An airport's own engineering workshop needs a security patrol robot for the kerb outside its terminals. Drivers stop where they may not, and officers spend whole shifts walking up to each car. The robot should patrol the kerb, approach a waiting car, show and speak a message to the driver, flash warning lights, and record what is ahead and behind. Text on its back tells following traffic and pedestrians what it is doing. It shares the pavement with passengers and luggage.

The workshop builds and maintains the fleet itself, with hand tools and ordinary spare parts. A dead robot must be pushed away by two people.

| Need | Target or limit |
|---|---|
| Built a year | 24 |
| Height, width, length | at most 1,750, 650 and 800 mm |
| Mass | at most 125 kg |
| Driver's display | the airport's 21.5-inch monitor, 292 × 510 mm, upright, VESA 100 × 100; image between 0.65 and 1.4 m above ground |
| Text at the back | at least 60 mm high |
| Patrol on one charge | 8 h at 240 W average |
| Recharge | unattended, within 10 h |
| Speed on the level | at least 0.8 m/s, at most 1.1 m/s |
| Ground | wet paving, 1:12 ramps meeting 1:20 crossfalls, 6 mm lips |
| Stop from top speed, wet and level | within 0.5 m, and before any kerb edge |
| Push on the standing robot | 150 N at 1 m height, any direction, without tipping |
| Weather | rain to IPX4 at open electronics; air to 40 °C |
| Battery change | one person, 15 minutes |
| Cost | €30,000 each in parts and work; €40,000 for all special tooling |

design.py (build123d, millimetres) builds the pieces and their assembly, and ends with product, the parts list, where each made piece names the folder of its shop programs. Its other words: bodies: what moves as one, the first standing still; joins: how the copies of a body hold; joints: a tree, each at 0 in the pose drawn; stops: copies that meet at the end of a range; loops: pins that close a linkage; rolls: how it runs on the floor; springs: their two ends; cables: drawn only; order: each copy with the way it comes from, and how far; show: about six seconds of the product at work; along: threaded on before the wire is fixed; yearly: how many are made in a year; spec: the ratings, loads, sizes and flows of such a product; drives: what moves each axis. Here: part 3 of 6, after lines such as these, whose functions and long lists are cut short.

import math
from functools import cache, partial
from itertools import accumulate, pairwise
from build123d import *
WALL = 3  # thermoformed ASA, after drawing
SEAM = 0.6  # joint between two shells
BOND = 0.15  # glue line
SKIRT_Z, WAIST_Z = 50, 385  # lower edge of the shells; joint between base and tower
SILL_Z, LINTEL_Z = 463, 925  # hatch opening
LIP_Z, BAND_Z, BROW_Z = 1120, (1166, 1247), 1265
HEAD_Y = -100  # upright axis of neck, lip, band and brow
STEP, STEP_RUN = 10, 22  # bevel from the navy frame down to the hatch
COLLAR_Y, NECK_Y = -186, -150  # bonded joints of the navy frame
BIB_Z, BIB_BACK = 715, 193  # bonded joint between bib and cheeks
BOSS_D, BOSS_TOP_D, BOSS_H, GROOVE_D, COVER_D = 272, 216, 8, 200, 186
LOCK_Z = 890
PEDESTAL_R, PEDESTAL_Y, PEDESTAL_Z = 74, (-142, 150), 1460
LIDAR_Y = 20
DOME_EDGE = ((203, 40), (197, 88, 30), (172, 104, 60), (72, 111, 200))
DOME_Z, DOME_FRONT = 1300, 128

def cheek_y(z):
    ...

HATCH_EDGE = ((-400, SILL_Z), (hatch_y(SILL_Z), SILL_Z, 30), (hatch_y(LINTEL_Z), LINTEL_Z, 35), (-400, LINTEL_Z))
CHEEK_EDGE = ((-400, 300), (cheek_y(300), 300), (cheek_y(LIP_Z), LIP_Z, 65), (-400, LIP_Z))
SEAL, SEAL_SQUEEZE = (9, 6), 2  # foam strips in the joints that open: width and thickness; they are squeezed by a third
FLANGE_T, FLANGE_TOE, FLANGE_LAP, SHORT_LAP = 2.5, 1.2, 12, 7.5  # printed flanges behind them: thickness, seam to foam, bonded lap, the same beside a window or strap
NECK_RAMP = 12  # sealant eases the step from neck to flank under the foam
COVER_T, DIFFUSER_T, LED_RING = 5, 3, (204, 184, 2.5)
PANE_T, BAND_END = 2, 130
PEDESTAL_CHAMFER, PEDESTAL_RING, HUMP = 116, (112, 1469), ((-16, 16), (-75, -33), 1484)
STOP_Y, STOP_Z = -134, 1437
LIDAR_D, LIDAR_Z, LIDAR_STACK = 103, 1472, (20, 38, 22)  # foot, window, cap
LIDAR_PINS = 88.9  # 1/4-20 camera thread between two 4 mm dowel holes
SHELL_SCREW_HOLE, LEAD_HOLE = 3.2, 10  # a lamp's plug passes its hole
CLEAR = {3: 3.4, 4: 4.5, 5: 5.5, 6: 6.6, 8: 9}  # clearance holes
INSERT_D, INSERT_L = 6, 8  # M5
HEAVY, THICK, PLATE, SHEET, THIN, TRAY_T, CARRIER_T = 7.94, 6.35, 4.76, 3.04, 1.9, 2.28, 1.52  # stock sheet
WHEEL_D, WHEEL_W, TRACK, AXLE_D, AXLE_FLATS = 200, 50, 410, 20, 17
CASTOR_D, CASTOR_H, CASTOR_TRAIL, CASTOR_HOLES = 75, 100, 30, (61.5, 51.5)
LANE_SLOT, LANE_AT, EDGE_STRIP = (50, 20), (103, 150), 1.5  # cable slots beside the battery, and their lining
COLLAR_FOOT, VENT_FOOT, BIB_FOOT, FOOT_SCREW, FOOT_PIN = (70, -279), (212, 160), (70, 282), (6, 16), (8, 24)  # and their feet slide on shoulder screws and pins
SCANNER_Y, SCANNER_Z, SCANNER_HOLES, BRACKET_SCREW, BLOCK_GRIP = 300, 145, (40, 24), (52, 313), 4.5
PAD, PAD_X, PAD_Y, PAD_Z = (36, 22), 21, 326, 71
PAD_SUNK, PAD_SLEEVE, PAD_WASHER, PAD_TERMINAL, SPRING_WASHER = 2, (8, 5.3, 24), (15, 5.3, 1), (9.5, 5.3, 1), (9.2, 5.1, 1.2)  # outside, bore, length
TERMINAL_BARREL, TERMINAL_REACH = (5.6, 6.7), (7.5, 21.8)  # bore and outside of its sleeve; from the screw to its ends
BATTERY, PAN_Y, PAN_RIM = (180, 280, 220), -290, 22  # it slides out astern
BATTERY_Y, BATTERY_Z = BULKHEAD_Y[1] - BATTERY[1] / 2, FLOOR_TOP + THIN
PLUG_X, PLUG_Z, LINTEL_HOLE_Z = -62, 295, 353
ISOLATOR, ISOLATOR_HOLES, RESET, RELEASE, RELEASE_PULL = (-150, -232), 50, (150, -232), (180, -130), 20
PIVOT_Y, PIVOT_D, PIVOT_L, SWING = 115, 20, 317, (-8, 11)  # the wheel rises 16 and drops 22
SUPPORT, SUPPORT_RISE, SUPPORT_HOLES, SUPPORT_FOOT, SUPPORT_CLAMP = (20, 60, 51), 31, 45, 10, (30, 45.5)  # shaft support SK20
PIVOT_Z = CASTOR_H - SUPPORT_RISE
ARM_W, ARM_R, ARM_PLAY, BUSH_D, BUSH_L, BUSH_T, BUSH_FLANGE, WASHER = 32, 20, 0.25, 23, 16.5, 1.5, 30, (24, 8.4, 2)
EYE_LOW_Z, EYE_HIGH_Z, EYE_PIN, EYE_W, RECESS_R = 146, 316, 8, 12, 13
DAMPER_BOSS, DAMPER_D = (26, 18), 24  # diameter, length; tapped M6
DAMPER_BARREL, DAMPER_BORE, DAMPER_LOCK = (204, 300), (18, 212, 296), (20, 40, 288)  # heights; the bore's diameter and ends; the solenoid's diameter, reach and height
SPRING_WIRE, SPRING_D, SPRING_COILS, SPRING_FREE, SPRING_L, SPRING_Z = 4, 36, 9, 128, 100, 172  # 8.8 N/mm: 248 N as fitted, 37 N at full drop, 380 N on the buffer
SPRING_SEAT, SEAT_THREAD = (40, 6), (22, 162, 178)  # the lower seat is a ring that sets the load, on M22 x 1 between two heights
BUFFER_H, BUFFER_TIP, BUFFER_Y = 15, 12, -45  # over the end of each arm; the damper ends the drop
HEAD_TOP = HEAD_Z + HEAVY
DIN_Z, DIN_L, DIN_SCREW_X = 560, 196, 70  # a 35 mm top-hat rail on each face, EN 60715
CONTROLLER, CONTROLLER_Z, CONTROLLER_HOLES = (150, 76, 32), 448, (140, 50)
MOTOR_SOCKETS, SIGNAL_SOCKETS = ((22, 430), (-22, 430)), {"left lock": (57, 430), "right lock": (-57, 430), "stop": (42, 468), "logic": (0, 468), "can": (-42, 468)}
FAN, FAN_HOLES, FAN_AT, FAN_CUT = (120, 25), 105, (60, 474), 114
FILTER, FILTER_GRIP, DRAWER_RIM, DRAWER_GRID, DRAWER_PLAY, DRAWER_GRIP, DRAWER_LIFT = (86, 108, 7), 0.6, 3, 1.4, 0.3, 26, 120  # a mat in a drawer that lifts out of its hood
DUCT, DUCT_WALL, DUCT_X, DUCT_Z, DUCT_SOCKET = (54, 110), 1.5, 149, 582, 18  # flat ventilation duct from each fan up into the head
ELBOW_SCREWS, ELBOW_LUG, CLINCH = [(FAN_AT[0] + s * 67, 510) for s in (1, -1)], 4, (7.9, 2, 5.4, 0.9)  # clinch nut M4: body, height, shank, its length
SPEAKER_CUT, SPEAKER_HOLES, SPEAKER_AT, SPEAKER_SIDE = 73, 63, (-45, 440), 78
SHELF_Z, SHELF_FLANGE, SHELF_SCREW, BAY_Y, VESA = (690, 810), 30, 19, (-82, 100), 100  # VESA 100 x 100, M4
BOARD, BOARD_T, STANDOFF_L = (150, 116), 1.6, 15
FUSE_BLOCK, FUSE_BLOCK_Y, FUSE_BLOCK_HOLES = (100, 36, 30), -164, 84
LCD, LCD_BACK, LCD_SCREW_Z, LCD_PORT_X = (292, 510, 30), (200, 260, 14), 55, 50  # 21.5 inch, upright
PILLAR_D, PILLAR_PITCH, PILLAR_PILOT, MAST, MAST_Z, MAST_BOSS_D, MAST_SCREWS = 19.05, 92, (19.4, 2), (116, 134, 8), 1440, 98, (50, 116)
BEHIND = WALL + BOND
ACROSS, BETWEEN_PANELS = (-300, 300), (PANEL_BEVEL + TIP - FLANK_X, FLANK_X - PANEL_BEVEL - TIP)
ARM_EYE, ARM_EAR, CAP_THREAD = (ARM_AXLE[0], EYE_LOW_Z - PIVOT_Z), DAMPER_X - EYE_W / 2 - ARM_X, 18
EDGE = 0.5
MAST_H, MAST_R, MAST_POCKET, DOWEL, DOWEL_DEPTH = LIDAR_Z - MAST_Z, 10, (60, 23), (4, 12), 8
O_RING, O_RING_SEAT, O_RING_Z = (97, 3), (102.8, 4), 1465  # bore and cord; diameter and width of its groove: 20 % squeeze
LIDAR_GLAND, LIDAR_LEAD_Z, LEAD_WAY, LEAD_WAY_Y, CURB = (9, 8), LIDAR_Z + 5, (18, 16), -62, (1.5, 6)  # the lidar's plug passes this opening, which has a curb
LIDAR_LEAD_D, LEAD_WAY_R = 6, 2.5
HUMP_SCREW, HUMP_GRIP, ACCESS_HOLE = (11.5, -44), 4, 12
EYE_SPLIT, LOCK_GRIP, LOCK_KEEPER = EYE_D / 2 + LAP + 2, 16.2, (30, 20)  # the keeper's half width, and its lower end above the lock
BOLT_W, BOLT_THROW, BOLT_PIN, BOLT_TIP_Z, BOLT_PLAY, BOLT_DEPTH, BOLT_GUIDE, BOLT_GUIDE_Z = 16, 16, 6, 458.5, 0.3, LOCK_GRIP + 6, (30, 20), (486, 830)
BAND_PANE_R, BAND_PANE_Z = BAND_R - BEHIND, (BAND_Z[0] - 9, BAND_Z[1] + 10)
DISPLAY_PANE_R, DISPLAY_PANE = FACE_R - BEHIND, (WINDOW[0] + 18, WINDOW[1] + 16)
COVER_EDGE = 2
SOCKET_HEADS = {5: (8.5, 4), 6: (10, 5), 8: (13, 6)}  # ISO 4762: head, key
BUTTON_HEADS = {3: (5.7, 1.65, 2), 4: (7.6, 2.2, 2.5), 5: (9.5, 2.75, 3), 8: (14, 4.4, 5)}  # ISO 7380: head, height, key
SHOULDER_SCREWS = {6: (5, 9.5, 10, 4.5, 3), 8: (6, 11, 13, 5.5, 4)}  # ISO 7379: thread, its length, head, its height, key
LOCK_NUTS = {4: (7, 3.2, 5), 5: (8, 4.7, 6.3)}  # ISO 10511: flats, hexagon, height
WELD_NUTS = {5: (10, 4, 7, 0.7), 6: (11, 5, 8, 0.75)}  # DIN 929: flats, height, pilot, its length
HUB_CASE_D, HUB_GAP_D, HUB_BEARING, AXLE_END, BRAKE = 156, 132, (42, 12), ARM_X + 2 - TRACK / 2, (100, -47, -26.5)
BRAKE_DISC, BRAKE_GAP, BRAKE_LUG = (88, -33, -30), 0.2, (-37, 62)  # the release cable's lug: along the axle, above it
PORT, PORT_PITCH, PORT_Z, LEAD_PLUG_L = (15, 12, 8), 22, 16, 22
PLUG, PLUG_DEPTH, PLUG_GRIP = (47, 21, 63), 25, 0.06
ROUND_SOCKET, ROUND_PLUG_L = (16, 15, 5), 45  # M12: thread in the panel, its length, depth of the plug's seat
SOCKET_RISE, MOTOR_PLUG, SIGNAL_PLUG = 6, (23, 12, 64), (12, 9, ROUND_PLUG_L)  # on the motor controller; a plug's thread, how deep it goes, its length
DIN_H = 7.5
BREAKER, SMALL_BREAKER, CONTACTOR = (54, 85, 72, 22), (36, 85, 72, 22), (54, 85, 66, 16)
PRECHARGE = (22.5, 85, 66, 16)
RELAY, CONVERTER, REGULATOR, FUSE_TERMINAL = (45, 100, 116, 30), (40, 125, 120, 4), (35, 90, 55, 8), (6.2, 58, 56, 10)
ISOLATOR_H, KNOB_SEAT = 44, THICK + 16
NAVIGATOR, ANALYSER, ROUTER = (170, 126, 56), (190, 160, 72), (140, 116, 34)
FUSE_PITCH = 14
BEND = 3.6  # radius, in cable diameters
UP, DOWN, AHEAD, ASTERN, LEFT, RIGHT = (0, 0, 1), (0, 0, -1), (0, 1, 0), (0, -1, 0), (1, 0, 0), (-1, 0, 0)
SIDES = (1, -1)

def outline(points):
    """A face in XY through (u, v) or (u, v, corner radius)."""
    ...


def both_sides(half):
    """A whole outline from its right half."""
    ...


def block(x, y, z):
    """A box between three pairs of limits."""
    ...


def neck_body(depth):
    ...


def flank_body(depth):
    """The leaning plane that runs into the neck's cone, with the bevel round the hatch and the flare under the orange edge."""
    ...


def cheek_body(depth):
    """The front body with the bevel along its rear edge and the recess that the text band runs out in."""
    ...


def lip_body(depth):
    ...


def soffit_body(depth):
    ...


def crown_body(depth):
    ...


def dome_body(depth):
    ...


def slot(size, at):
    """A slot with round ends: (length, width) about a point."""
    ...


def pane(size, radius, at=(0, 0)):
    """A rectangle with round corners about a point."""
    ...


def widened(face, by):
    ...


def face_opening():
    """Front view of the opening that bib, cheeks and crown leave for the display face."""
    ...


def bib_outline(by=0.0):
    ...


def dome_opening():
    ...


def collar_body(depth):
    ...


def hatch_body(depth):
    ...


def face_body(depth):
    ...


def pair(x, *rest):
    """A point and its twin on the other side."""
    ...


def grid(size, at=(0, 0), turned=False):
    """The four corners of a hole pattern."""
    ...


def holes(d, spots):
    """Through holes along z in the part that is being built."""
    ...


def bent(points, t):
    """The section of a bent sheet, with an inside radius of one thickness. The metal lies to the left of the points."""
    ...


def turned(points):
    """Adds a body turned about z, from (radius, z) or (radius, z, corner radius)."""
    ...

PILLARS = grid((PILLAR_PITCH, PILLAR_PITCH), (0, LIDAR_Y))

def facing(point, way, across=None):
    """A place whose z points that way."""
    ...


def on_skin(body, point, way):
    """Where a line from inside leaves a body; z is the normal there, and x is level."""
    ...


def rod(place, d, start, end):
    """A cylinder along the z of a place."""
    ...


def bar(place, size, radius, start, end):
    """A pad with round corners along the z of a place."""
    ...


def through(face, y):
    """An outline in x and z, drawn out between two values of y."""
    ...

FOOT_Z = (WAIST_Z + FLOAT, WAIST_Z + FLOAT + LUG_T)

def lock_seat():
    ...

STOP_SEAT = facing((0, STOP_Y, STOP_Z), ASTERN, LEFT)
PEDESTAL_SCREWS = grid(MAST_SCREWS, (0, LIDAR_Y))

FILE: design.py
def make_pedestal():
    """The spine on the dome: round at the back, with a flat for the stop button. A driver reaches the pillars' screws through four holes in its top."""
    def body(by):
        r, (back, front) = PEDESTAL_R - by, PEDESTAL_Y
        with BuildPart(mode=Mode.PRIVATE) as solid:
            extrude(Plane.XY.offset(1380) * outline(((-r, back + by, r - 1), (r, back + by, r - 1), (r, front - by), (-r, front - by))), PEDESTAL_Z - by - 1380, UP)
            fillet(solid.edges().group_by(Axis.Z)[-1].filter_by(lambda e: e.center().Y < front - 10), 7 - by)
            extrude(Plane.YZ * outline(((PEDESTAL_CHAMFER - by, PEDESTAL_Z - by), (front + 8, PEDESTAL_Z - by - 22), (front + 8, 1500), (PEDESTAL_CHAMFER - by, 1500))), 100, both=True, mode=Mode.SUBTRACT)
            add(block(ACROSS, (-200, STOP_Y + by), (1300, 1500)), mode=Mode.SUBTRACT)
        return solid.part
    lidar = Pos(0, LIDAR_Y)
    with BuildPart() as part:
        add([body(0), rod(lidar, PEDESTAL_RING[0], PEDESTAL_Z - 1, PEDESTAL_RING[1])])
        add(bar(Pos(0, LEAD_WAY_Y), [side + 2 * CURB[0] for side in LEAD_WAY], 4, PEDESTAL_Z - 1, PEDESTAL_Z + CURB[1]))
        add(body(WALL), mode=Mode.SUBTRACT)
        add([*(rod(Pos(x, y), 14, MAST_Z + MAST[2], PEDESTAL_Z - 1) for x, y in PEDESTAL_SCREWS), *(rod(Pos(x, y), 8, PEDESTAL_Z - 11.5, PEDESTAL_Z - 1) for x, y in pair(*HUMP_SCREW))])
        add([*(rod(Pos(x, y), INSERT_D, MAST_Z, PEDESTAL_Z - 2) for x, y in PEDESTAL_SCREWS), *(rod(Pos(x, y), 2.3, PEDESTAL_Z - 10, PEDESTAL_Z) for x, y in pair(*HUMP_SCREW)),
             *(rod(Pos(x, y), ACCESS_HOLE, PEDESTAL_Z - WALL - 1, PEDESTAL_Z + 1) for x, y in PILLARS)], mode=Mode.SUBTRACT)
        add([rod(lidar, MAST_BOSS_D + 0.6, 1400, 1500), rod(lidar, O_RING_SEAT[0], O_RING_Z - O_RING_SEAT[1] / 2, O_RING_Z + O_RING_SEAT[1] / 2), rod(STOP_SEAT, 22.3, -5, 1),
             bar(Pos(0, LEAD_WAY_Y), LEAD_WAY, LEAD_WAY_R, 1450, 1500)], mode=Mode.SUBTRACT)
        add([dome_body(-BOND), crown_body(-BOND)], mode=Mode.SUBTRACT)
    return part.part


def make_lead_cover():
    """The hump behind the lidar. It is open underneath, and goes on over the lead once the lidar is in place."""
    (_, half), (back, front), top = HUMP
    with BuildPart() as part:
        extrude(Plane.YZ * outline(((back, PEDESTAL_Z), (front, PEDESTAL_Z), (front, top, 2), (back, top, 12))), half, both=True)
        inside = outline(((back + 2, PEDESTAL_Z), (front, PEDESTAL_Z), (front, top - 2), (back + 2, top - 2, 10)))
        extrude(Plane.YZ * inside, LIDAR_GLAND[0] / 2 + 1, both=True, mode=Mode.SUBTRACT)
        add([bar(Pos(0, LEAD_WAY_Y), [side + 2 * CURB[0] + 1 for side in LEAD_WAY], 4, PEDESTAL_Z, PEDESTAL_Z + CURB[1] + 1), rod(Pos(0, LIDAR_Y), PEDESTAL_RING[0] + 0.6, 1400, PEDESTAL_RING[1] + 0.3),
             *(rod(Pos(x, y), d, z, top) for x, y in pair(*HUMP_SCREW) for d, z in ((SHELL_SCREW_HOLE, PEDESTAL_Z), (6.2, PEDESTAL_Z + HUMP_GRIP)))], mode=Mode.SUBTRACT)
    return part.part


@cache
def make_left_dome_cleat():
    """Bonded inside the crown and the dome, across their lap."""
    y = (HEAD_Y - 30, HEAD_Y + 90)
    with BuildPart() as part:
        add(block((190, 300), y, (DOME_Z - 18, DOME_Z - BOND)) & crown_body(BEHIND))
        add(block((190, 300), y, (DOME_Z - 4, DOME_Z + 18)) & dome_body(BEHIND))
        add(block((180, 216), y, (DOME_Z - 20, DOME_Z - 7)), mode=Mode.SUBTRACT)
    return part.part


def make_right_dome_cleat():
    return mirror(make_left_dome_cleat(), Plane.YZ)


def make_charging_block():
    """Hangs under the nose and insulates the two pads. Their sleeves are bonded in, and stand just proud of its back."""
    with BuildPart() as part:
        add(bar(Pos(0, BRACKET_SCREW[1]), (130, 2 * (PAD_Y - BRACKET_SCREW[1])), 4, PAD_Z - 14, CASTOR_H))
        for x, y in pair(*BRACKET_SCREW):
            add([rod(Pos(x, y), CLEAR[5], 0, 200), rod(Pos(x, y), 11, 0, CASTOR_H - BLOCK_GRIP)], mode=Mode.SUBTRACT)
        for spot in pair(PAD_X, PAD_Y, PAD_Z):
            seat = facing(spot, AHEAD, LEFT)
            add([rod(seat, PAD_SLEEVE[0] + 2 * BOND, -40, 1), bar(seat, (PAD[0] + 0.6, PAD[1] + 0.6), 3, -PAD_SUNK, 1),
                 rod(seat, PAD_WASHER[0] + 2, -40, 0.3 - PAD_SUNK - PAD_SLEEVE[2])], mode=Mode.SUBTRACT)
    return part.part

# ---------------------------------------------------------------- windows and round covers
def make_band_window():
    with BuildPart() as window:
        with BuildSketch(Plane.XY.offset(BAND_PANE_Z[0])):
            for r, mode in ((BAND_PANE_R, Mode.ADD), (BAND_PANE_R - PANE_T, Mode.SUBTRACT)):
                add(slot((2 * r, 2 * r), (0, HEAD_Y)) + pane((2 * r, 500), 0, (0, HEAD_Y + 250)), mode=mode)
            add(pane((600, 400), 0, (0, BAND_END + 200)), mode=Mode.SUBTRACT)
        extrude(amount=BAND_PANE_Z[1] - BAND_PANE_Z[0])
    return window.part


def make_display_window():
    half = math.degrees(DISPLAY_PANE[0] / 2 / DISPLAY_PANE_R)
    with BuildPart() as window:
        section = Plane.XZ.rotated((0, 0, 90 - half)) * pane((PANE_T, DISPLAY_PANE[1]), 0, (DISPLAY_PANE_R - PANE_T / 2, 0))
        revolve(section, Axis.Z, 2 * half)
    return window.part


def make_round_cover():
    with BuildPart() as cover:
        extrude(slot((COVER_D, COVER_D), (0, 0)), COVER_T)
        chamfer(cover.edges().group_by(Axis.Z)[-1], COVER_EDGE)
    return cover.part


def make_light_ring():
    """Opal acrylic that glows in the groove round the cover."""
    with BuildPart() as ring:
        with BuildSketch():
            Circle(BOSS_TOP_D / 2 - 2)
            Circle(COVER_D / 2 - 14, mode=Mode.SUBTRACT)
        extrude(amount=DIFFUSER_T)
    return ring.part


# ---------------------------------------------------------------- seals and their flanges. A station is a point on a joint, the way across it toward the shell that presses the foam, and the way out.
def round_stations(z, angles, across=UP):
    """Round the back, at angles from astern."""
    return [(Vector(0, HEAD_Y, z), Vector(across), Vector(math.sin(math.radians(a)), -math.cos(math.radians(a)), 0)) for a in angles]


def steps_along(edges, pitch):
    """Points and headings along a run of edges, closer on tight curves."""
    counts = [math.ceil(edge.length / (pitch if edge.geom_type == GeomType.LINE else min(pitch, edge.radius / 6))) for edge in edges]
    return [(edge @ (k / n), edge % (k / n)) for edge, n in zip(edges, counts) for k in range(n)]


def side_stations(corners, radii, pitch=30, side=1):
    """Along an edge that is drawn in y and z; the shell that presses the foam lies to the left of it, or to the right with side -1."""
    with BuildLine(mode=Mode.PRIVATE) as edge:
        FilletPolyline(*corners, radius=radii)
    steps = [*steps_along(edge.wire().order_edges(), pitch), (edge.wire() @ 1, edge.wire() % 1)]
    return [(Vector(0, p.X, p.Y), Vector(0, -way.Y, way.X) * side, Vector(LEFT)) for p, way in steps]


def strip(sections):
    return Solid.make_loft([Wire.make_polygon(section) for section in sections], True)


def mirrored_strip(sections):
    """A strip through sections on the left, with its mirror image."""
    with BuildPart() as part:
        add(strip(sections))
        mirror(about=Plane.YZ)
    return part.part


def rebate(stations, host, guest, lap=FLANGE_LAP, end=-FLANGE_TOE, bed=BOND):
    """The sections of a flange and of the foam on it. The flange is bonded behind the edge of one shell, and steps under the next, which squeezes the foam."""
    sections = []
    for point, across, out in stations:
        root, heel, toe, middle, tip = (on_skin(body(WALL), point + across * at, out).position
                                        for body, at in ((host, -lap), (host, end), (guest, FLANGE_TOE), (guest, (FLANGE_TOE + SEAL[0]) / 2), (guest, SEAL[0])))
        under_host, under_guest = (way * out.dot(way) - out for way in ((heel - root).normalized(), (tip - toe).normalized()))
        m, n, tip = under_host.normalized(), under_guest.normalized(), toe + (tip - toe).normalized() * SEAL[0]
        bond, seat = [p + m * bed for p in (root, heel)], [p + n * (SEAL[1] - SEAL_SQUEEZE + max((middle - toe).dot(n), 0)) for p in (toe, tip)]
        knee = min(bond[1] + m * FLANGE_T, seat[0] + n * FLANGE_T, key=out.dot)
        sections.append(([*bond, *seat, seat[1] + n * FLANGE_T, knee, bond[0] + m * FLANGE_T], [*seat, *(p - n * SEAL[1] for p in seat[::-1])]))
    return sections


def lengths(sections, *ends):
    """A joint in lengths that the printer takes: each ends at the first section past a limit on one axis."""
    out = []
    for axis, limit in ends:
        side = [tuple(foam[0])[axis] > limit for _, foam in sections]
        k = side.index(not side[0])
        out, sections = [*out, sections[:k + 1]], sections[k:]
    return [*out, sections]


@cache
def hatch_joint():
    """The left half, from the middle of the sill round the opening to the lock's keeper."""
    edge = side_stations(((HEAD_Y, SILL_Z), HATCH_EDGE[1][:2], HATCH_EDGE[2][:2], (NECK_Y + 5, LINTEL_Z)), (HATCH_EDGE[1][2], HATCH_EDGE[2][2]))
    keeper = (Vector(LOCK_KEEPER[0] + BOND / 2, HEAD_Y, LINTEL_Z), Vector(DOWN), Vector(ASTERN))
    return lengths([*rebate(round_stations(SILL_Z, (*range(0, 45, 4), 45.5, 47, 48.5, 50, 58, 68)), collar_body, hatch_body), *rebate([*round_stations(SILL_Z, (70, 80)), *edge], flank_body, hatch_body, end=2 * BOND),
                    *rebate([(Vector(0, NECK_Y + 1, LINTEL_Z), *edge[-1][1:]), *round_stations(LINTEL_Z, range(73, 12, -4), DOWN), keeper], neck_body, hatch_body)],
                   (0, 120), (1, -50), (2, 700), (1, NECK_Y + 6))


@cache
def surround_joint():
    """From the middle of the lip down the rear edge of the cheek. The flanges are on the surround, and go down inside neck and flanks."""
    foot = FOOT_Z[1] + 9
    edge = side_stations(((HEAD_Y - 1, LIP_Z), CHEEK_EDGE[2][:2], (cheek_y(foot), foot)), CHEEK_EDGE[2][2], 24, -1)
    step = [(Vector(0, NECK_Y + by, LIP_Z), Vector(DOWN), Vector(LEFT)) for by in (0, NECK_RAMP)]
    return lengths([*rebate([*round_stations(LIP_Z, range(0, 73, 4), DOWN), step[0]], lip_body, neck_body, SHORT_LAP), *rebate([step[1], *round_stations(LIP_Z, (84, 88), DOWN)], lip_body, flank_body, SHORT_LAP),
                    *rebate(edge[:2], cheek_body, flank_body, SHORT_LAP), *rebate(edge[2:], cheek_body, flank_body)], (0, 120), (2, 990), (2, 700))


@cache
def brow_joint():
    """Along the top of soffit and cheek; it stands up inside the crown. Where the band's recess runs out, the flange lies in a thicker bed."""
    z = BROW_Z + SEAM / 2
    side, run_out, front = ([(Vector(0, y, z), Vector(UP), Vector(LEFT)) for y in range(*ends, 12)] for ends in pairwise((HEAD_Y + 2, 82, 154, 190)))
    corner = [(Vector(190, 190, z), Vector(UP), Vector(math.cos(math.radians(a)), math.sin(math.radians(a)), 0)) for a in range(3, 54, 10)]
    cheek = [section for stations, bed in ((side, BOND), (run_out, 4 * BOND), (front, BOND), (corner, BOND)) for section in rebate(stations, cheek_body, crown_body, SHORT_LAP, bed=bed)]
    return lengths([*rebate(round_stations(z, (*range(0, 89, 4), 89.5)), soffit_body, crown_body, SHORT_LAP), *cheek], (0, 120), (1, -30))


@cache
def arch_joint():
    """Over the top of the display face."""
    arch = Wire((face_opening().outer_wire() & pane((300, 300), 0, (150, BROW_Z + SEAL[0] + 152))).edges())
    stations = []
    for p, way in sorted([*steps_along(arch.order_edges(), 15), (arch @ 1, arch % 1)], key=lambda step: -step[0].Y):
        away = Vector(way.Y, 0, -way.X) * math.copysign(1, way.Y * p.X - way.X * (p.Y - BROW_Z))
        stations.append((on_skin(face_body(WALL), (p.X, 100, p.Y), AHEAD).position, (away - Vector(AHEAD) * 0.6).normalized(), (away * 0.6 + Vector(AHEAD)).normalized()))
    return [rebate(stations, face_body, crown_body, SHORT_LAP)]


def flange(sections, middle=False):
    """A printed length of flange; it stops a glue line short of the next. The middle one runs on across the centre line."""
    rings = [ring for ring, _ in sections]
    for end, inner in ((-1, -2), (0, 1))[:2 - middle]:
        rings[end] = [p + (rings[inner][0] - rings[end][0]).normalized() * BOND / 2 for p in rings[end]]
    with BuildPart() as part:
        add(strip(rings))
        if middle:
            mirror(about=Plane.YZ)
    return part.part


def foam(joint, *more):
    """One strip, stuck on all the flanges of a joint."""
    return mirrored_strip([ring for _, ring in (joint[0][0], *(section for length in joint for section in length[1:]), *more)])


def make_hatch_seal():
    return foam(hatch_joint(), *rebate(round_stations(LINTEL_Z, (5, 0), DOWN), neck_body, hatch_body))


def make_surround_seal():
    return foam(surround_joint())


def make_brow_seal():
    return foam(brow_joint())


def make_arch_seal():
    return foam(arch_joint())


def make_sill_flange():
    """Its keeper has a ramp, down which the bolt draws the hatch's foot home."""
    low, high, face = (BOLT_TIP_Z - LOCK_Z - 1, SILL_Z - LOCK_Z + SEAL[0] + 1, BOLT_PLAY / 3 - BOLT_DEPTH)
    keeper = ((low - 4, -2), (low, face), (high - 9, face), (high, face + 2), (high, -8), (high - 9, -8))
    with BuildPart() as part:
        add(flange(hatch_joint()[0], True))
        extrude(lock_seat() * (Plane.YZ * outline(keeper)), BOLT_GUIDE[0] / 2, both=True)
    return part.part


def make_lip_flange():
    return flange(surround_joint()[0], True)


def make_soffit_flange():
    return flange(brow_joint()[0], True)


@cache
def make_left_corner_flange():
    return flange(hatch_joint()[1])


@cache
def make_left_lower_wing_flange():
    return flange(hatch_joint()[2])


@cache
def make_left_upper_wing_flange():
    return flange(hatch_joint()[3])


@cache
def make_left_lintel_flange():
    return flange(hatch_joint()[4])


@cache
def make_left_shoulder_flange():
    return flange(surround_joint()[1])


@cache
def make_left_upper_cheek_flange():
    return flange(surround_joint()[2])


@cache
def make_left_lower_cheek_flange():
    return flange(surround_joint()[3])


@cache
def make_left_temple_flange():
    return flange(brow_joint()[1])


@cache
def make_left_brow_flange():
    return flange(brow_joint()[2])


@cache
def make_left_arch_flange():
    return flange(arch_joint()[0])


def make_right_corner_flange():
    return mirror(make_left_corner_flange(), Plane.YZ)


def make_right_lower_wing_flange():
    return mirror(make_left_lower_wing_flange(), Plane.YZ)


def make_right_upper_wing_flange():
    return mirror(make_left_upper_wing_flange(), Plane.YZ)


def make_right_lintel_flange():
    return mirror(make_left_lintel_flange(), Plane.YZ)


def make_right_shoulder_flange():
    return mirror(make_left_shoulder_flange(), Plane.YZ)


def make_right_upper_cheek_flange():
    return mirror(make_left_upper_cheek_flange(), Plane.YZ)


def make_right_lower_cheek_flange():
    return mirror(make_left_lower_cheek_flange(), Plane.YZ)


def make_right_temple_flange():
    return mirror(make_left_temple_flange(), Plane.YZ)


def make_right_brow_flange():
    return mirror(make_left_brow_flange(), Plane.YZ)


def make_right_arch_flange():
    return mirror(make_left_arch_flange(), Plane.YZ)


def thickness(point, out, *bodies):
    """Along a line: the stretch where the edges of the shells face each other, with half a wall of each at least."""
    outer, inner = (pick((on_skin(body(depth), point, out).position - Vector(point)).dot(Vector(out)) for body in bodies) for pick, depth in ((min, 0), (max, WALL)))
    return [Vector(point) + Vector(out) * at for at in (min(inner + EDGE, outer - WALL / 2), max(outer - EDGE, inner + WALL / 2))]


def upright_bead(y, heights, body, other):
    """Sealant in a bonded joint that lies in one plane across the robot. It is drawn on the left about that plane, and turned half round for the right."""
    inner, outer = zip(*(thickness((0, y - SEAM / 2, z), LEFT, body, other) for z in heights))
    with BuildPart() as bead:
        extrude(Plane.XZ * outline([(p.X, p.Z) for p in (*outer, *inner[::-1])]), SEAM / 2, both=True)
    return bead.part


def make_collar_bead():
    return upright_bead(COLLAR_Y, (WAIST_Z, SILL_Z - STEP_RUN, SILL_Z), collar_body, flank_body)


@cache
def make_left_neck_bead():
    """At the top the flank stands further out than the neck; there the sealant is tooled to a ramp for the foam."""
    top = LIP_Z - SEAM / 2
    ramp = [[on_skin(body(depth), (0, NECK_Y + by, z), LEFT).position for body, depth, by in ((neck_body, WALL, -SEAM / 2), (flank_body, WALL, -SEAM / 2), (flank_body, WALL, NECK_RAMP))] for z in (top - NECK_RAMP, top)]
    with BuildPart() as bead:
        add([Pos(0, NECK_Y - SEAM / 2) * upright_bead(NECK_Y, (LINTEL_Z, LINTEL_Z + STEP_RUN - 1, LIP_Z - 32, LIP_Z - 22, top), neck_body, flank_body), strip(ramp)])
    return bead.part


def make_right_neck_bead():
    return mirror(make_left_neck_bead(), Plane.YZ)


def make_lip_bead():
    return upright_bead(HEAD_Y, (LIP_Z + SEAM / 2, LIP_Z + 18, BAND_Z[0] - 17, BAND_Z[0] - 13, BAND_Z[0] - 6, BAND_Z[0]), lip_body, cheek_body)


def make_soffit_bead():
    return upright_bead(HEAD_Y, (BAND_Z[1], BAND_Z[1] + 6, BROW_Z), soffit_body, cheek_body)


def front_bead(opening, window, *bodies):
    """Sealant in a bonded joint that is cut from the front: the left half of what lies in a window of the gap inside an opening."""
    line = Wire((widened(opening, -SEAM / 2).outer_wire() & window).edges())
    sections = []
    for p, way in [*steps_along(line.order_edges(), 16), (line @ 1, line % 1)]:
        (inner, outer), side = thickness((p.X, 100, p.Y), AHEAD, *bodies), Vector(way.Y, 0, -way.X) * 2
        sections.append([inner - side, inner + side, outer + side, outer - side])
    return strip(sections) & through(opening - widened(opening, -SEAM), (100, 400))


def make_face_bead():
    """Down each side of the display face and round its foot."""
    with BuildPart() as bead:
        add(front_bead(face_opening(), pane((300, BROW_Z), 0, (150, BROW_Z / 2)), face_body, cheek_body))
        mirror(about=Plane.YZ)
    return bead.part


@cache
def make_left_bib_bead():
    """It also fills the corner where the bib is trimmed short."""
    corner = cheek_body(EDGE) & block((150, 300), (BIB_BACK - 10, BIB_BACK), (BIB_Z - 40, BIB_Z)) & through(bib_outline(SEAM / 2), (100, 400))
    with BuildPart() as bead:
        add([front_bead(bib_outline(SEAM), pane((300, BIB_Z), 0, (150, WAIST_Z + BIB_Z / 2)) - face_opening(), cheek_body), corner.cut(cheek_body(WALL - 2 * EDGE))])
    return bead.part


def make_right_bib_bead():
    return mirror(make_left_bib_bead(), Plane.YZ)


def make_dome_bead():
    """Sealant between the crown's edge and the dome."""
    edge = Wire((dome_opening().outer_wire() & pane((300, 900), 0, (150, 0))).edges())
    sections = []
    for p, way in [*steps_along(edge.order_edges(), 18), (edge @ 1, edge % 1)]:
        away = Vector(way.Y, -way.X) * math.copysign(1, way.Y * p.X - way.X * p.Y)
        lip = [on_skin(crown_body(WALL - EDGE), p + away * by, UP).position for by in (0, 4)]
        down = -(Vector(UP) + away * (1 if p.Y < DOME_EDGE[2][1] - 5 else 0.2)).normalized()
        sections.append([*lip, *(on_skin(dome_body(EDGE), q + down * 20, -down).position for q in lip[::-1])])
    return mirrored_strip(sections)


def make_lead_bead():
    # Sealant fills the pedestal's opening round the lidar's lead, up to the top of the curb
    r = BEND * LIDAR_LEAD_D
    with BuildPart() as bead:
        add(bar(Pos(0, LEAD_WAY_Y), LEAD_WAY, LEAD_WAY_R, PEDESTAL_Z - WALL, PEDESTAL_Z + CURB[1]))
        with Locations(Plane.YZ * Pos(LEAD_WAY_Y + r, LIDAR_LEAD_Z - r)):
            Torus(r, LIDAR_LEAD_D / 2, mode=Mode.SUBTRACT)
    return bead.part


# ---------------------------------------------------------------- bought: screws and small parts, to their standards
def hexagon(across, z, height, mode=Mode.ADD):
    with BuildSketch(Plane.XY.offset(z), mode=Mode.PRIVATE) as sketch:
        RegularPolygon(across / 2, 6, major_radius=False)
    extrude(sketch.sketch, height, UP, mode=mode)


def shank(d, end):
    return (0, -end), (d * 0.4, -end), (d / 2, d * 0.1 - end)


@cache
def make_cap_screw(d, length):
    head, key = SOCKET_HEADS[d]
    with BuildPart() as screw:
        turned((*shank(d, length), (d / 2, 0), (head / 2, 0), (head / 2, d * 0.9), (head / 2 - d * 0.1, d), (0, d)))
        hexagon(key, d / 2, d, Mode.SUBTRACT)
    return screw.part


@cache
def make_button_screw(d, length):
    head, height, key = BUTTON_HEADS[d]
    with BuildPart() as screw:
        turned((*shank(d, length), (d / 2, 0), (head / 2, 0), (head / 2, height * 0.2), (head * 0.37, height * 0.72), (head * 0.21, height), (0, height)))
        hexagon(key, height * 0.4, d, Mode.SUBTRACT)
    return screw.part


@cache
def make_countersunk_screw(d, length):
    with BuildPart() as screw:
        turned((*shank(d, length), (d / 2, -d * 0.62), (d * 1.12, 0), (0, 0)))
        hexagon(d * 0.6, -d * 0.38, d, Mode.SUBTRACT)
    return screw.part


@cache
def make_tapping_screw(d, length):
    head, height = d * 1.86, d * 0.8
    with BuildPart() as screw:
        turned(((0, -length), (d * 0.1, -length), (d / 2, d * 0.8 - length), (d / 2, 0), (head / 2, 0), (head / 2, height * 0.6), (head / 3, height), (0, height)))
        with Locations((0, 0, height)), PolarLocations(0, 2, angular_range=180):
            Box(head * 0.55, d * 0.2, height, mode=Mode.SUBTRACT)
    return screw.part


@cache
def make_shoulder_screw(d, length):
    thread, below, head, height, key = SHOULDER_SCREWS[d]
    with BuildPart() as screw:
        turned((*shank(thread, below), (thread / 2, 0), (d / 2 - 0.3, 0), (d / 2 - 0.01, 0.3), (d / 2 - 0.01, length), (head / 2, length), (head / 2, length + height - 0.6), (head / 2 - 0.6, length + height), (0, length + height)))
        hexagon(key, length + height * 0.4, height, Mode.SUBTRACT)
    return screw.part


@cache
def make_lock_nut(d):
    across, low, height = LOCK_NUTS[d]
    with BuildPart() as nut:
        hexagon(across, 0, low)
        add(rod(Pos(), across - 1, 0, height))
        holes(d, [(0, 0)])
    return nut.part


@cache
def make_weld_nut(d):
    across, height, pilot, length = WELD_NUTS[d]
    with BuildPart() as nut:
        hexagon(across, 0, height)
        add(rod(Pos(), pilot, -length, 0))
        holes(d, [(0, 0)])
    return nut.part


def tube(outer, bore, start, end):
    """A plain ring along z."""
    with BuildPart(mode=Mode.PRIVATE) as ring:
        turned(((bore / 2, start), (outer / 2, start), (outer / 2, end), (bore / 2, end)))
    return ring.part


@cache
def make_insert(d):
    return tube(d + 1, d, -INSERT_L, 0)


@cache
def make_slot_nut():
    with BuildPart() as nut:
        extrude(Plane.YZ * outline(both_sides(((4.35, -6.4), (6.75, -4), (6.75, 0), (3.9, 0), (3.9, 1.2)))), 11, both=True)
        holes(5, [(0, 0)])
    return nut.part


def make_standoff():
    with BuildPart() as standoff:
        hexagon(7, 0, STANDOFF_L)
        holes(4, [(0, 0)])
    return standoff.part


def make_dowel():
    with BuildPart() as dowel:
        turned(((0, 0), (1.6, 0), (DOWEL[0] / 2, 0.4), (DOWEL[0] / 2, DOWEL[1] - 0.4), (1.6, DOWEL[1]), (0, DOWEL[1])))
    return dowel.part


def make_lidar_screw():
    with BuildPart() as screw:
        turned((*shank(6.35, 15.9), (3.175, 0), (4.76, 0), (4.76, 6.35), (0, 6.35)))
        hexagon(4.76, 3, 5, Mode.SUBTRACT)
    return screw.part


def make_bush():
    with BuildPart() as bush:
        turned(((PIVOT_D / 2 + 0.03, BUSH_T - BUSH_L), (BUSH_D / 2 - 0.4, BUSH_T - BUSH_L), (BUSH_D / 2, BUSH_T - BUSH_L + 0.8), (BUSH_D / 2, 0), (BUSH_FLANGE / 2, 0), (BUSH_FLANGE / 2, BUSH_T), (PIVOT_D / 2 + 0.03, BUSH_T)))
    return bush.part


def make_pivot_shaft():
    """Along z about its middle."""
    r, end = PIVOT_D / 2, PIVOT_L / 2
    half = ((0, end - 28), (4, end - 28), (4, end), (r - 1, end), (r, end - 1))
    with BuildPart() as shaft:
        turned((*((u, -v) for u, v in half), *half[::-1]))
    return shaft.part


SUPPORT_SCREW = facing((0, SUPPORT_CLAMP[0] / 2, SUPPORT_CLAMP[1]), AHEAD)


def make_shaft_support():
    """Stands on z = 0, with the shaft along x. A screw across the slit clamps it."""
    (length, width, height), body = SUPPORT, SUPPORT_CLAMP[0] / 2
    with BuildPart() as support:
        extrude(Plane.YZ * outline(both_sides(((width / 2, 0), (width / 2, SUPPORT_FOOT), (body, SUPPORT_FOOT), (body, height, 2)))), length / 2, both=True)
        add([rod(facing((0, 0, SUPPORT_RISE), LEFT), PIVOT_D, -length, length), block((-length, length), (-0.75, 0.75), (SUPPORT_RISE, height)),
             rod(SUPPORT_SCREW, CLEAR[5], -body, 0), rod(SUPPORT_SCREW, 5, -2 * body, 0)], mode=Mode.SUBTRACT)
        holes(CLEAR[6], [(0, s * SUPPORT_HOLES / 2) for s in SIDES])
    return support.part


def plain_ring(size):
    return tube(*size[:2], 0, size[2])


def make_washer():
    return plain_ring(WASHER)


def make_pad_sleeve():
    return plain_ring(PAD_SLEEVE)


def make_pad_washer():
    return plain_ring(PAD_WASHER)


def make_spring_washer():
    """Pressed flat."""
    return plain_ring(SPRING_WASHER)


def make_pad_terminal():
    """The wire leaves along x."""
    (barrel, sleeve), (start, end) = TERMINAL_BARREL, TERMINAL_REACH
    place = facing((0, 0, barrel / 2), LEFT)
    with BuildPart() as terminal:
        add([plain_ring(PAD_TERMINAL), block((PAD_TERMINAL[1] / 2 + 1, start + 1), (-2.4, 2.4), (0, PAD_TERMINAL[2])), rod(place, barrel, start, start + 1), rod(place, sleeve, start + 1, end)])
    return terminal.part


def make_foot_pin():
    d, length = FOOT_PIN
    with BuildPart() as pin:
        turned((*shank(5, 6), (2.5, 0), (d / 2, 0), (d / 2, length - 6), (1.5, length), (0, length)))
    return pin.part


def make_clinch_nut():
    body, height, d, length = CLINCH
    with BuildPart() as nut:
        turned(((2, -length), (d / 2, -length), (d / 2, 0), (body / 2, 0), (body / 2, height), (2, height)))
    return nut.part


@cache
def make_buffer():
    with BuildPart() as buffer:
        turned((*shank(6, 6), (3, 0), (10, 0), (10, 4), (BUFFER_TIP / 2, BUFFER_H), (0, BUFFER_H)))
    return buffer.part


@cache
def make_grommet(hole, bore, panel):
    """The panel lies below z = 0."""
    lip, r = hole / 2 + (2.5 if hole > 25 else 2), hole / 2
    with BuildPart() as grommet:
        turned(((bore / 2, -panel - 2, 0.8), (lip, -panel - 2, 0.8), (lip, -panel), (r, -panel), (r, 0), (lip, 0), (lip, 2, 0.8), (bore / 2, 2, 0.8)))
    return grommet.part


def make_blind_grommet():
    with BuildPart() as grommet:
        add([make_grommet(ACCESS_HOLE, 8, WALL), rod(Pos(), 10, 0.5, 2)])
    return grommet.part


def make_edge_strip():
    """Lines a cable slot; the sheet lies below z = 0."""
    def oblong(by, start, end):
        return Solid.extrude(Rot(0, 0, 90) * Pos(0, 0, start) * slot([side + 2 * by for side in LANE_SLOT], (0, 0)), (0, 0, end - start))
    with BuildPart() as strip:
        add([oblong(0, -SHEET, 0), oblong(2, 0, EDGE_STRIP), oblong(2, -SHEET - EDGE_STRIP, -SHEET)])
        add(oblong(-EDGE_STRIP, -10, 10), mode=Mode.SUBTRACT)
    return strip.part


def make_o_ring():
    with BuildPart() as ring:
        Torus(sum(O_RING) / 2, O_RING[1] / 2)
    return ring.part


def make_duct():
    with BuildPart() as duct:
        extrude(pane(DUCT, 3) - pane([side - 2 * DUCT_WALL for side in DUCT], 2), HEAD_TOP - 1 - DUCT_Z)
    return duct.part


def make_lead_plug():
    """Its tip lies on z = 0."""
    with BuildPart() as plug:
        extrude(pane((PORT[0], PORT[1] + PLUG_GRIP), 1.5), LEAD_PLUG_L)
    return plug.part


def make_round_socket():
    """The panel lies below z = 0."""
    d, length, seat = ROUND_SOCKET
    with BuildPart() as socket:
        turned(((0, -length), (d / 2, -length), (d / 2, 0), (10, 0), (10, 4, 1), (6, 4), (6, -seat), (0, -seat)))
    return socket.part


def make_round_socket_nut():
    with BuildPart() as nut:
        hexagon(19, 0, 3)
        holes(ROUND_SOCKET[0], [(0, 0)])
    return nut.part


def make_round_plug():
    """Its tip lies on z = 0."""
    with BuildPart() as plug:
        turned(((0, 0), (5.5, 0), (6, 0.5), (6, 9.5), (7.25, 9.5), (7.25, 21), (6.5, 21), (6.5, 35), (4, ROUND_PLUG_L), (0, ROUND_PLUG_L)))
    return plug.part


def make_motor_plug():
    """Its tip lies on z = 0."""
    d, grip, length = MOTOR_PLUG
    with BuildPart() as plug:
        turned(((0, 0), (d / 2 - 0.5, 0), (d / 2, 0.5), (d / 2, grip + 0.5), (13.5, grip + 0.5), (13.5, 30), (12, 30), (12, length - 12), (6, length), (0, length)))
    return plug.part


# ---------------------------------------------------------------- bought: running gear. The hub motor lies along z, which points outward from the middle of its tyre.
def make_hub_stator():
    """Hollow axle with two flats, spider and wound laminations."""
    with BuildPart() as stator:
        turned(((4.5, AXLE_END), (AXLE_D / 2 - 0.8, AXLE_END), (AXLE_D / 2, AXLE_END + 0.8), (AXLE_D / 2, -10), (14, -10), (14, -3), (46, -3), (46, -12), (HUB_GAP_D / 2, -12), (HUB_GAP_D / 2, 12),
                (46, 12), (46, 3), (14, 3), (14, 7), (AXLE_D / 2, 7), (AXLE_D / 2, 21), (0, 21), (0, 0), (4.5, 0)))
        with PolarLocations(HUB_GAP_D / 2 - 7, 27):
            Box(15, 3, 30, mode=Mode.SUBTRACT)
        add([block((-20, 20), sorted((s * AXLE_FLATS / 2, s * 20)), (AXLE_END, BRAKE_DISC[1])) for s in (1, -1)], mode=Mode.SUBTRACT)
    return stator.part


def make_hub_brake():
    """Spring-applied brake and magnetic encoder in one case, keyed to the axle's flats. It is drawn let go, clear of the rotor's disc, and has a lug for the hand release."""
    (d, start, end), (disc, low, high) = BRAKE, BRAKE_DISC
    with BuildPart() as brake:
        turned(((0, start), (d / 2, start, 2), (d / 2, end), (25.5, end), (25.5, high + BRAKE_GAP), (disc / 2 + 1, high + BRAKE_GAP), (disc / 2 + 1, low - BRAKE_GAP), (0, low - BRAKE_GAP)))
        add(rod(facing((0, 0, BRAKE_LUG[0]), AHEAD), 9, d / 2 - 2, BRAKE_LUG[1]))
        add(rod(Pos(), AXLE_D, start, end) & block(ACROSS, (-AXLE_FLATS / 2, AXLE_FLATS / 2), (start, end)), mode=Mode.SUBTRACT)
    return brake.part


def make_hub_bearing():
    d, width = HUB_BEARING
    with BuildPart() as bearing:
        add(tube(d, AXLE_D, 0, width))
        add([tube(d - 7, AXLE_D + 7, z - 0.6, z + 0.6) for z in (0, width)], mode=Mode.SUBTRACT)
    return bearing.part


def make_hub_rotor():
    """Case with its ring of magnets and two bearing seats. A sleeve on its inner side carries the brake's disc."""
    w, seat, rim, gap = WHEEL_W / 2, HUB_BEARING[0] / 2 + 0.03, HUB_CASE_D / 2, HUB_GAP_D / 2 + 0.8
    disc, low, high = BRAKE_DISC
    with BuildPart() as rotor:
        turned(((seat, low), (disc / 2, low), (disc / 2, high), (25, high), (25, -w), (rim, -w), (rim, w), (60, w), (54, w - 3), (34, w - 3), (28, w), (0, w), (0, w - 3), (seat, w - 3), (seat, 9), (seat + 5, 9), (seat + 8, w - 7), (gap + 4, w - 7),
                (gap + 4, 13), (gap, 13), (gap, -13), (gap + 4, -13), (gap + 4, 4 - w), (seat + 8, 4 - w), (seat + 5, -12), (seat, -12)))
        with Locations((0, 0, w)), PolarLocations(69, 6):
            Cylinder(4, 5, mode=Mode.SUBTRACT)
    return rotor.part


def make_tyre():
    r, w = WHEEL_D / 2, WHEEL_W / 2
    with BuildPart() as tyre:
        turned(((HUB_CASE_D / 2, -w), (r, -w, 12), (r, w, 12), (HUB_CASE_D / 2, w)))
    return tyre.part


def damper_eye(z):
    """Adds an eye with its pin along x."""
    place = facing((0, 0, z), LEFT)
    add(rod(place, 18, 0.2 - EYE_W / 2, EYE_W / 2 - 0.2))
    add(rod(place, EYE_PIN + 0.1, -10, 10), mode=Mode.SUBTRACT)


def damper_stroke(angle):
    """How much shorter the damper is with the arm turned so far."""
    eye = Vector(0, *ARM_EYE).rotate(Axis.X, angle) + Vector(0, PIVOT_Y, PIVOT_Z)
    return round(EYE_HIGH_Z - EYE_LOW_Z - (Vector(0, 0, EYE_HIGH_Z) - eye).length, 1)


DAMPER_STROKE = (damper_stroke(SWING[1]), damper_stroke(SWING[0]) + 2)


def make_damper_body():
    """With the spring's upper seat, and the solenoid that holds its valve open."""
    (low, high), (bore, floor, roof), (d, reach, z) = DAMPER_BARREL, DAMPER_BORE, DAMPER_LOCK
    with BuildPart() as body:
        turned(((4.1, low), (DAMPER_D / 2, low), (DAMPER_D / 2, high), (4.5, high + 2), (4.5, EYE_HIGH_Z - 6), (0, EYE_HIGH_Z - 6), (0, roof), (bore / 2, roof), (bore / 2, floor), (4.1, floor)))
        add([tube(SPRING_SEAT[0], bore, SPRING_Z + SPRING_L, SPRING_Z + SPRING_L + 4), tube(SPRING_D - 2 * SPRING_WIRE - 1, bore, SPRING_Z + SPRING_L - 6, SPRING_Z + SPRING_L),
             rod(facing((0, 0, z), ASTERN), d, DAMPER_D / 2 + 2, reach), rod(facing((0, 0, z), ASTERN), d / 2, bore / 2 + 0.5, reach)])
        damper_eye(EYE_HIGH_Z)
    return body.part


def make_damper_rod():
    """With its piston, and the thread for the spring's lower seat."""
    r, low, high = DAMPER_BORE[0] / 2 - 0.1, DAMPER_BORE[1] - DAMPER_STROKE[0], DAMPER_BORE[2] - DAMPER_STROKE[1]
    with BuildPart() as piston:
        turned(((0, EYE_LOW_Z + 6), (4, EYE_LOW_Z + 6), (4, low), (r, low), (r, high), (0, high)))
        add(rod(Pos(), *SEAT_THREAD))
        damper_eye(EYE_LOW_Z)
    return piston.part


def make_spring_seat():
    with BuildPart() as seat:
        add([tube(SPRING_SEAT[0], SEAT_THREAD[0], SPRING_Z - SPRING_SEAT[1], SPRING_Z), tube(SPRING_D - 2 * SPRING_WIRE - 1, SEAT_THREAD[0], SPRING_Z, SPRING_Z + 5)])
    return seat.part


def make_release_sleeve():
    """The deck lies below z = 0."""
    with BuildPart() as sleeve:
        turned(((0, -50), (5, -50), (5, -20), (6, -20), (6, 0), (9, 0), (9, 2), (3.05, 2), (3.05, RELEASE_PULL - 41), (4, RELEASE_PULL - 41), (4, -45), (0, -45)))
    return sleeve.part


def make_release_handle():
    """Pulled and twisted, it holds its brake off."""
    with BuildPart() as handle:
        add([rod(Pos(), 7.8, -45, -41), rod(Pos(), 6, -41, 24), rod(facing((0, 0, 24), AHEAD), 12, -22, 22)])
    return handle.part


def make_release_nut():
    with BuildPart() as nut:
        hexagon(17, 0, 4)
        holes(12, [(0, 0)])
    return nut.part


CASTOR_PLATE, CASTOR_AXLE = (77, 67, 2.5), facing((-CASTOR_TRAIL, 0, CASTOR_D / 2 - CASTOR_H), AHEAD)


def make_castor_plate():
    with BuildPart() as plate:
        extrude(pane(CASTOR_PLATE[:2], 6), CASTOR_PLATE[2], DOWN)
        holes(8.2, grid(CASTOR_HOLES))
        turned(((0, -2), (18, -2), (23, -6.5), (5, -6.5), (5, -14.2), (7.4, -14.2), (5, -16.6), (0, -16.6)))
    return plate.part


def make_castor_fork():
    with BuildPart() as fork:
        extrude(Plane.YZ * bent(((18.5, -80), (18.5, -11.5), (-18.5, -11.5), (-18.5, -80)), 2.5), 60, both=True)
        extrude(Plane.XZ * outline(((-25, -11.5), (-25, -20), (-44, -73, 9), (-22, -73, 9), (25, -20), (25, -11.5))), 30, both=True, mode=Mode.INTERSECT)
        turned(((0, -11.5), (25, -11.5), (23, -6.7), (0, -6.7)))
        add(rod(Pos(), 10.2, -20, 0), mode=Mode.SUBTRACT)
        add([rod(CASTOR_AXLE, 8, -23, 23), rod(CASTOR_AXLE, 14, -23.5, -18.5), rod(CASTOR_AXLE, 14, 18.5, 23.5)])
    return fork.part


def make_castor_wheel():
    """Along z about its own axle."""
    r = CASTOR_D / 2
    half = ((4.1, 15.8), (9, 15.8), (9, 5), (25, 5), (25, 12.5), (r, 12.5, 4))
    with BuildPart() as wheel:
        turned((*((p[0], -p[1], *p[2:]) for p in half), *half[::-1]))
    return wheel.part


# ---------------------------------------------------------------- bought: power and computing
def case(size, radius, taps=(), d=4):
    """Adds a box that stands on z = 0, with tapped holes in its underside."""
    extrude(pane(size[:2], radius), size[2])
    for x, y in taps:
        add(rod(Pos(x, y), d, 0, 2 * d), mode=Mode.SUBTRACT)


def ribs(size, count, depth):
    with Locations((0, 0, size[2])), GridLocations(0, size[1] / (count + 1), 1, count):
        Box(size[0] + 2, size[1] / (count + 1) * 0.6, 2 * depth, mode=Mode.SUBTRACT)


def port_count(size):
    return size[1] // 26


def port(size, s, k):
    """The mouth of a port in one end of a case; z points outward."""
    return facing((s * size[0] / 2, (k - (port_count(size) - 1) / 2) * PORT_PITCH, PORT_Z), (s, 0, 0), AHEAD)


def sockets(mouths):
    add([bar(mouth, PORT[:2], 1.5, -PORT[2], 1) for mouth in mouths], mode=Mode.SUBTRACT)

BATTERY_SOCKET = facing((PLUG_X, -BATTERY[1] / 2, PLUG_Z - BATTERY_Z), ASTERN, LEFT)


def make_battery():
    """With a sunk handle in its end, to draw it by, and another over its middle, to carry it."""
    with BuildPart() as battery:
        case(BATTERY, 6)
        chamfer(battery.edges().group_by(Axis.Z)[0], 2)
        add(bar(BATTERY_SOCKET, (PLUG[0], PLUG[1] - PLUG_GRIP), 2, -PLUG_DEPTH, 1), mode=Mode.SUBTRACT)
        for grip in (Pos(0, 0, BATTERY[2]), facing((0, -BATTERY[1] / 2, 60), ASTERN, LEFT)):
            add(bar(grip, (120, 60), 0, -35, 1), mode=Mode.SUBTRACT)
            add(grip * rod(facing((0, 0, -10), LEFT), 16, -61, 61))
    return battery.part


def make_battery_plug():
    with BuildPart() as plug:
        case(PLUG, 2)
        with Locations((0, 0, PLUG[2] - 14)), GridLocations(0, PLUG[1], 1, 2):
            Box(20, 3, 14, mode=Mode.SUBTRACT)
    return plug.part


def make_din_rail():
    with BuildPart() as din:
        extrude(Plane.YZ * outline(both_sides(((13.5, 0), (13.5, DIN_H - 1), (17.5, DIN_H - 1), (17.5, DIN_H), (12.5, DIN_H), (12.5, 1)))), DIN_L / 2, both=True)
        holes(CLEAR[4], pair(DIN_SCREW_X, 0))
    return din.part


def din_unit(width, height, depth, nose):
    """A module for the top-hat rail, which lies along x on z = 0."""
    h = height / 2
    with BuildPart() as unit:
        extrude(Plane.YZ * outline(both_sides(((17.55, DIN_H), (17.55, DIN_H - 1.05), (16.8, DIN_H - 1.05), (16.8, 2), (h, 2), (h, depth - nose), (22.5, depth - nose), (22.5, depth)))), width / 2, both=True)
        with Locations((0, 0, depth - nose)), GridLocations(width / 2, height - 16, 2, 2):
            Cylinder(min(3, width / 5), 8, mode=Mode.SUBTRACT)  # terminal screws
    return unit.part


def breaker(size):
    with BuildPart() as unit:
        add(din_unit(*size))
        add(block((3 - size[0] / 2, size[0] / 2 - 3), (2, 9), (size[2] - 1, size[2] + 9)))
    return unit.part


def make_drive_breaker():
    return breaker(BREAKER)


def make_electronics_breaker():
    return breaker(SMALL_BREAKER)


def make_regulator():
    return din_unit(*REGULATOR)


def make_contactor():
    return din_unit(*CONTACTOR)


def make_precharge_unit():
    return din_unit(*PRECHARGE)


def make_fuse_terminal():
    return din_unit(*FUSE_TERMINAL)


def make_safety_relay():
    return din_unit(*RELAY)


def make_converter():
    return din_unit(*CONVERTER)


CONTROLLER_TOP = CONTROLLER[2] + SOCKET_RISE
CONTROLLER_SOCKETS = [((-x, z - CONTROLLER_Z), size) for spots, size in ((MOTOR_SOCKETS, MOTOR_PLUG), (SIGNAL_SOCKETS.values(), SIGNAL_PLUG)) for x, z in spots]  # in its own plane


def make_motor_controller():
    with BuildPart() as controller:
        case(CONTROLLER, 3, grid(CONTROLLER_HOLES))
        ribs(CONTROLLER, 9, 8)
        add([rod(Pos(at), d + 5, CONTROLLER[2] - 9, CONTROLLER_TOP) for at, (d, _, _) in CONTROLLER_SOCKETS])
        add([rod(Pos(at), d, CONTROLLER_TOP - grip, CONTROLLER_TOP) for at, (d, grip, _) in CONTROLLER_SOCKETS], mode=Mode.SUBTRACT)
    return controller.part


def make_isolator_body():
    """Hangs under z = 0."""
    with BuildPart() as body:
        extrude(pane((44, ISOLATOR_HOLES + 12), 10), ISOLATOR_H, DOWN)
        add([rod(Pos(), 12.2, -20, 0), rod(Pos(), 20.2, -20, -15.8), *(rod(Pos(0, s * ISOLATOR_HOLES / 2), 5, -12, 0) for s in (1, -1))], mode=Mode.SUBTRACT)
    return body.part


def make_isolator_shaft():
    """Captive in the switch by its collar; a square carries the knob."""
    with BuildPart() as shaft:
        add([rod(Pos(), 20, -19.9, -15.9), rod(Pos(), 12, -16, THICK + 0.5), bar(Pos(), (8, 8), 1, THICK, THICK + 14)])
        add(rod(Pos(), 4, THICK + 4, THICK + 14), mode=Mode.SUBTRACT)
    return shaft.part


def make_isolator_knob():
    with BuildPart() as knob:
        add([rod(Pos(), 34, THICK + 0.5, THICK + 8), bar(Pos(), (38, 14), 4, THICK + 7, THICK + 26)])
        add([bar(Pos(), (8.1, 8.1), 1, 0, THICK + 14), rod(Pos(), CLEAR[4], 0, KNOB_SEAT), rod(Pos(), 8.4, KNOB_SEAT, 40)], mode=Mode.SUBTRACT)
    return knob.part


def make_reset_body():
    with BuildPart() as body:
        turned(((0, -34), (8.5, -34), (8.5, -16), (9.5, -16), (9.5, 0), (11, 0), (11, 1.2), (10.2, 2), (7.35, 2), (7.35, -3.1), (0, -3.1)))
    return body.part


def make_reset_button():
    with BuildPart() as button:
        turned(((0, -0.5), (7.25, -0.5), (7.25, 2.3, 0.3), (0, 2.3)))
    return button.part


def make_panel_nut():
    """M19 x 1, for the reset button and the lock."""
    with BuildPart() as nut:
        hexagon(22, 0, 3)
        holes(19, [(0, 0)])
    return nut.part


def computer(size, fins):
    with BuildPart() as unit:
        case(size, 4, grid((VESA, VESA)))
        ribs(size, fins, size[2] / 5)
        sockets([port(size, s, k) for s in SIDES for k in range(port_count(size))])
    return unit.part


def make_navigation_computer():
    return computer(NAVIGATOR, 15)


def make_video_computer():
    return computer(ANALYSER, 19)


def make_router():
    with BuildPart() as router:
        add(computer(ROUTER, 3))
        add([rod(Pos(x, y), 9, ROUTER[2] - 8, ROUTER[2] + 130) for x, y in grid((124, 96))])  # Wi-Fi and cellular aerials
    return router.part


def make_fuse_block():
    """Six blade fuses in a row."""
    with BuildPart() as fuses:
        case(FUSE_BLOCK, 3, pair(FUSE_BLOCK_HOLES / 2, 0))
        with Locations((0, 10, FUSE_BLOCK[2])), GridLocations(FUSE_PITCH, 0, 6, 1):
            Box(4, 11, 8)
    return fuses.part


LCD_PORTS = [facing((x, -LCD_BACK[1] / 2, LCD_BACK[2] / 2), ASTERN, LEFT) for x, _ in pair(LCD_PORT_X, 0)]


def make_lcd():
    """Its back lies on z = 0."""
    with BuildPart() as lcd:
        case(LCD_BACK, 10, grid((VESA, VESA)))
        add(bar(Pos(), LCD[:2], 3, LCD_BACK[2], LCD_BACK[2] + LCD[2]))
        add(bar(Pos(), (268, 477), 1, LCD_BACK[2] + LCD[2] - 1, 60), mode=Mode.SUBTRACT)
        sockets(LCD_PORTS)
    return lcd.part


def make_fan_frame():
    side, depth = FAN
    with BuildPart() as frame:
        case((side, side, depth), 6)
        add([rod(Pos(), side - 4.4, 3.4, depth), tube(side - 4.4, 42, 0, 3.4).cut(bar(Pos(), (side, 4.4), 0, 0, 4), bar(Pos(), (4.4, side), 0, 0, 4))], mode=Mode.SUBTRACT)
        add(rod(Pos(), 4, 3, 20))
        holes(4.3, grid((FAN_HOLES, FAN_HOLES)))
    return frame.part


def make_fan_rotor():
    with BuildPart() as rotor:
        with Locations((0, 0, 14)), PolarLocations(38, 7):
            Box(38, 28, 1.4, rotation=(38, 0, 0))
        add(rod(Pos(), FAN[0] - 8, 4, 24), mode=Mode.INTERSECT)
        add(rod(Pos(), 44, 3.6, 24.4))
        add(rod(Pos(), 4.1, 0, 20.1), mode=Mode.SUBTRACT)
    return rotor.part


def make_fan_filter():
    """Cut a little larger than its drawer."""
    with BuildPart() as mat:
        case((FILTER[0] + FILTER_GRIP, FILTER[1] + FILTER_GRIP, FILTER[2]), 3)
    return mat.part


def make_speaker():
    """Its flange stands on z = 0, with the magnet below."""
    with BuildPart() as speaker:
        extrude(pane((SPEAKER_SIDE, SPEAKER_SIDE), 8), 0.8)
        turned(((0, -34), (25, -34), (25, -20), (28, -20), (SPEAKER_CUT / 2 - 0.6, 0), (SPEAKER_CUT / 2 - 0.6, 2), (0, 2)))
        add(Solid.make_cone(9, 32, 18, Plane.XY.offset(-15)), mode=Mode.SUBTRACT)
        holes(4.3, grid((SPEAKER_HOLES, SPEAKER_HOLES)))
    return speaker.part


# ---------------------------------------------------------------- bought: sensors, lamps and controls
def make_lidar_foot():
    with BuildPart() as foot:
        turned(((0, 0), (LIDAR_D / 2, 0, 1.5), (LIDAR_D / 2, LIDAR_STACK[0]), (5, LIDAR_STACK[0]), (5, LIDAR_STACK[0] + 20), (0, LIDAR_STACK[0] + 20)))
        add(rod(facing((0, -LIDAR_D / 2, LIDAR_LEAD_Z - LIDAR_Z), ASTERN), LIDAR_GLAND[0], -3, LIDAR_GLAND[1]))
        add([rod(Pos(), 6.35, 0, 8), *(rod(Pos(x, y), DOWEL[0] + 0.1, 0, 5.5) for x, y in pair(LIDAR_PINS / 2, 0))], mode=Mode.SUBTRACT)
    return foot.part


def make_lidar_window():
    return tube(LIDAR_D - 2, LIDAR_D - 6, LIDAR_STACK[0], sum(LIDAR_STACK[:2]))


def make_lidar_cap():
    """With a fine groove above its foot, and a step round its top."""
    r, low, top = LIDAR_D / 2, sum(LIDAR_STACK[:2]), sum(LIDAR_STACK)
    with BuildPart() as cap:
        turned(((0, low), (r, low), (r, low + 2), (r - 0.6, low + 2.5), (r, low + 3), (r, top - 2.5, 0.8), (r - 1.2, top - 2.2), (r - 1.2, top, 1.2), (0, top)))
    return cap.part
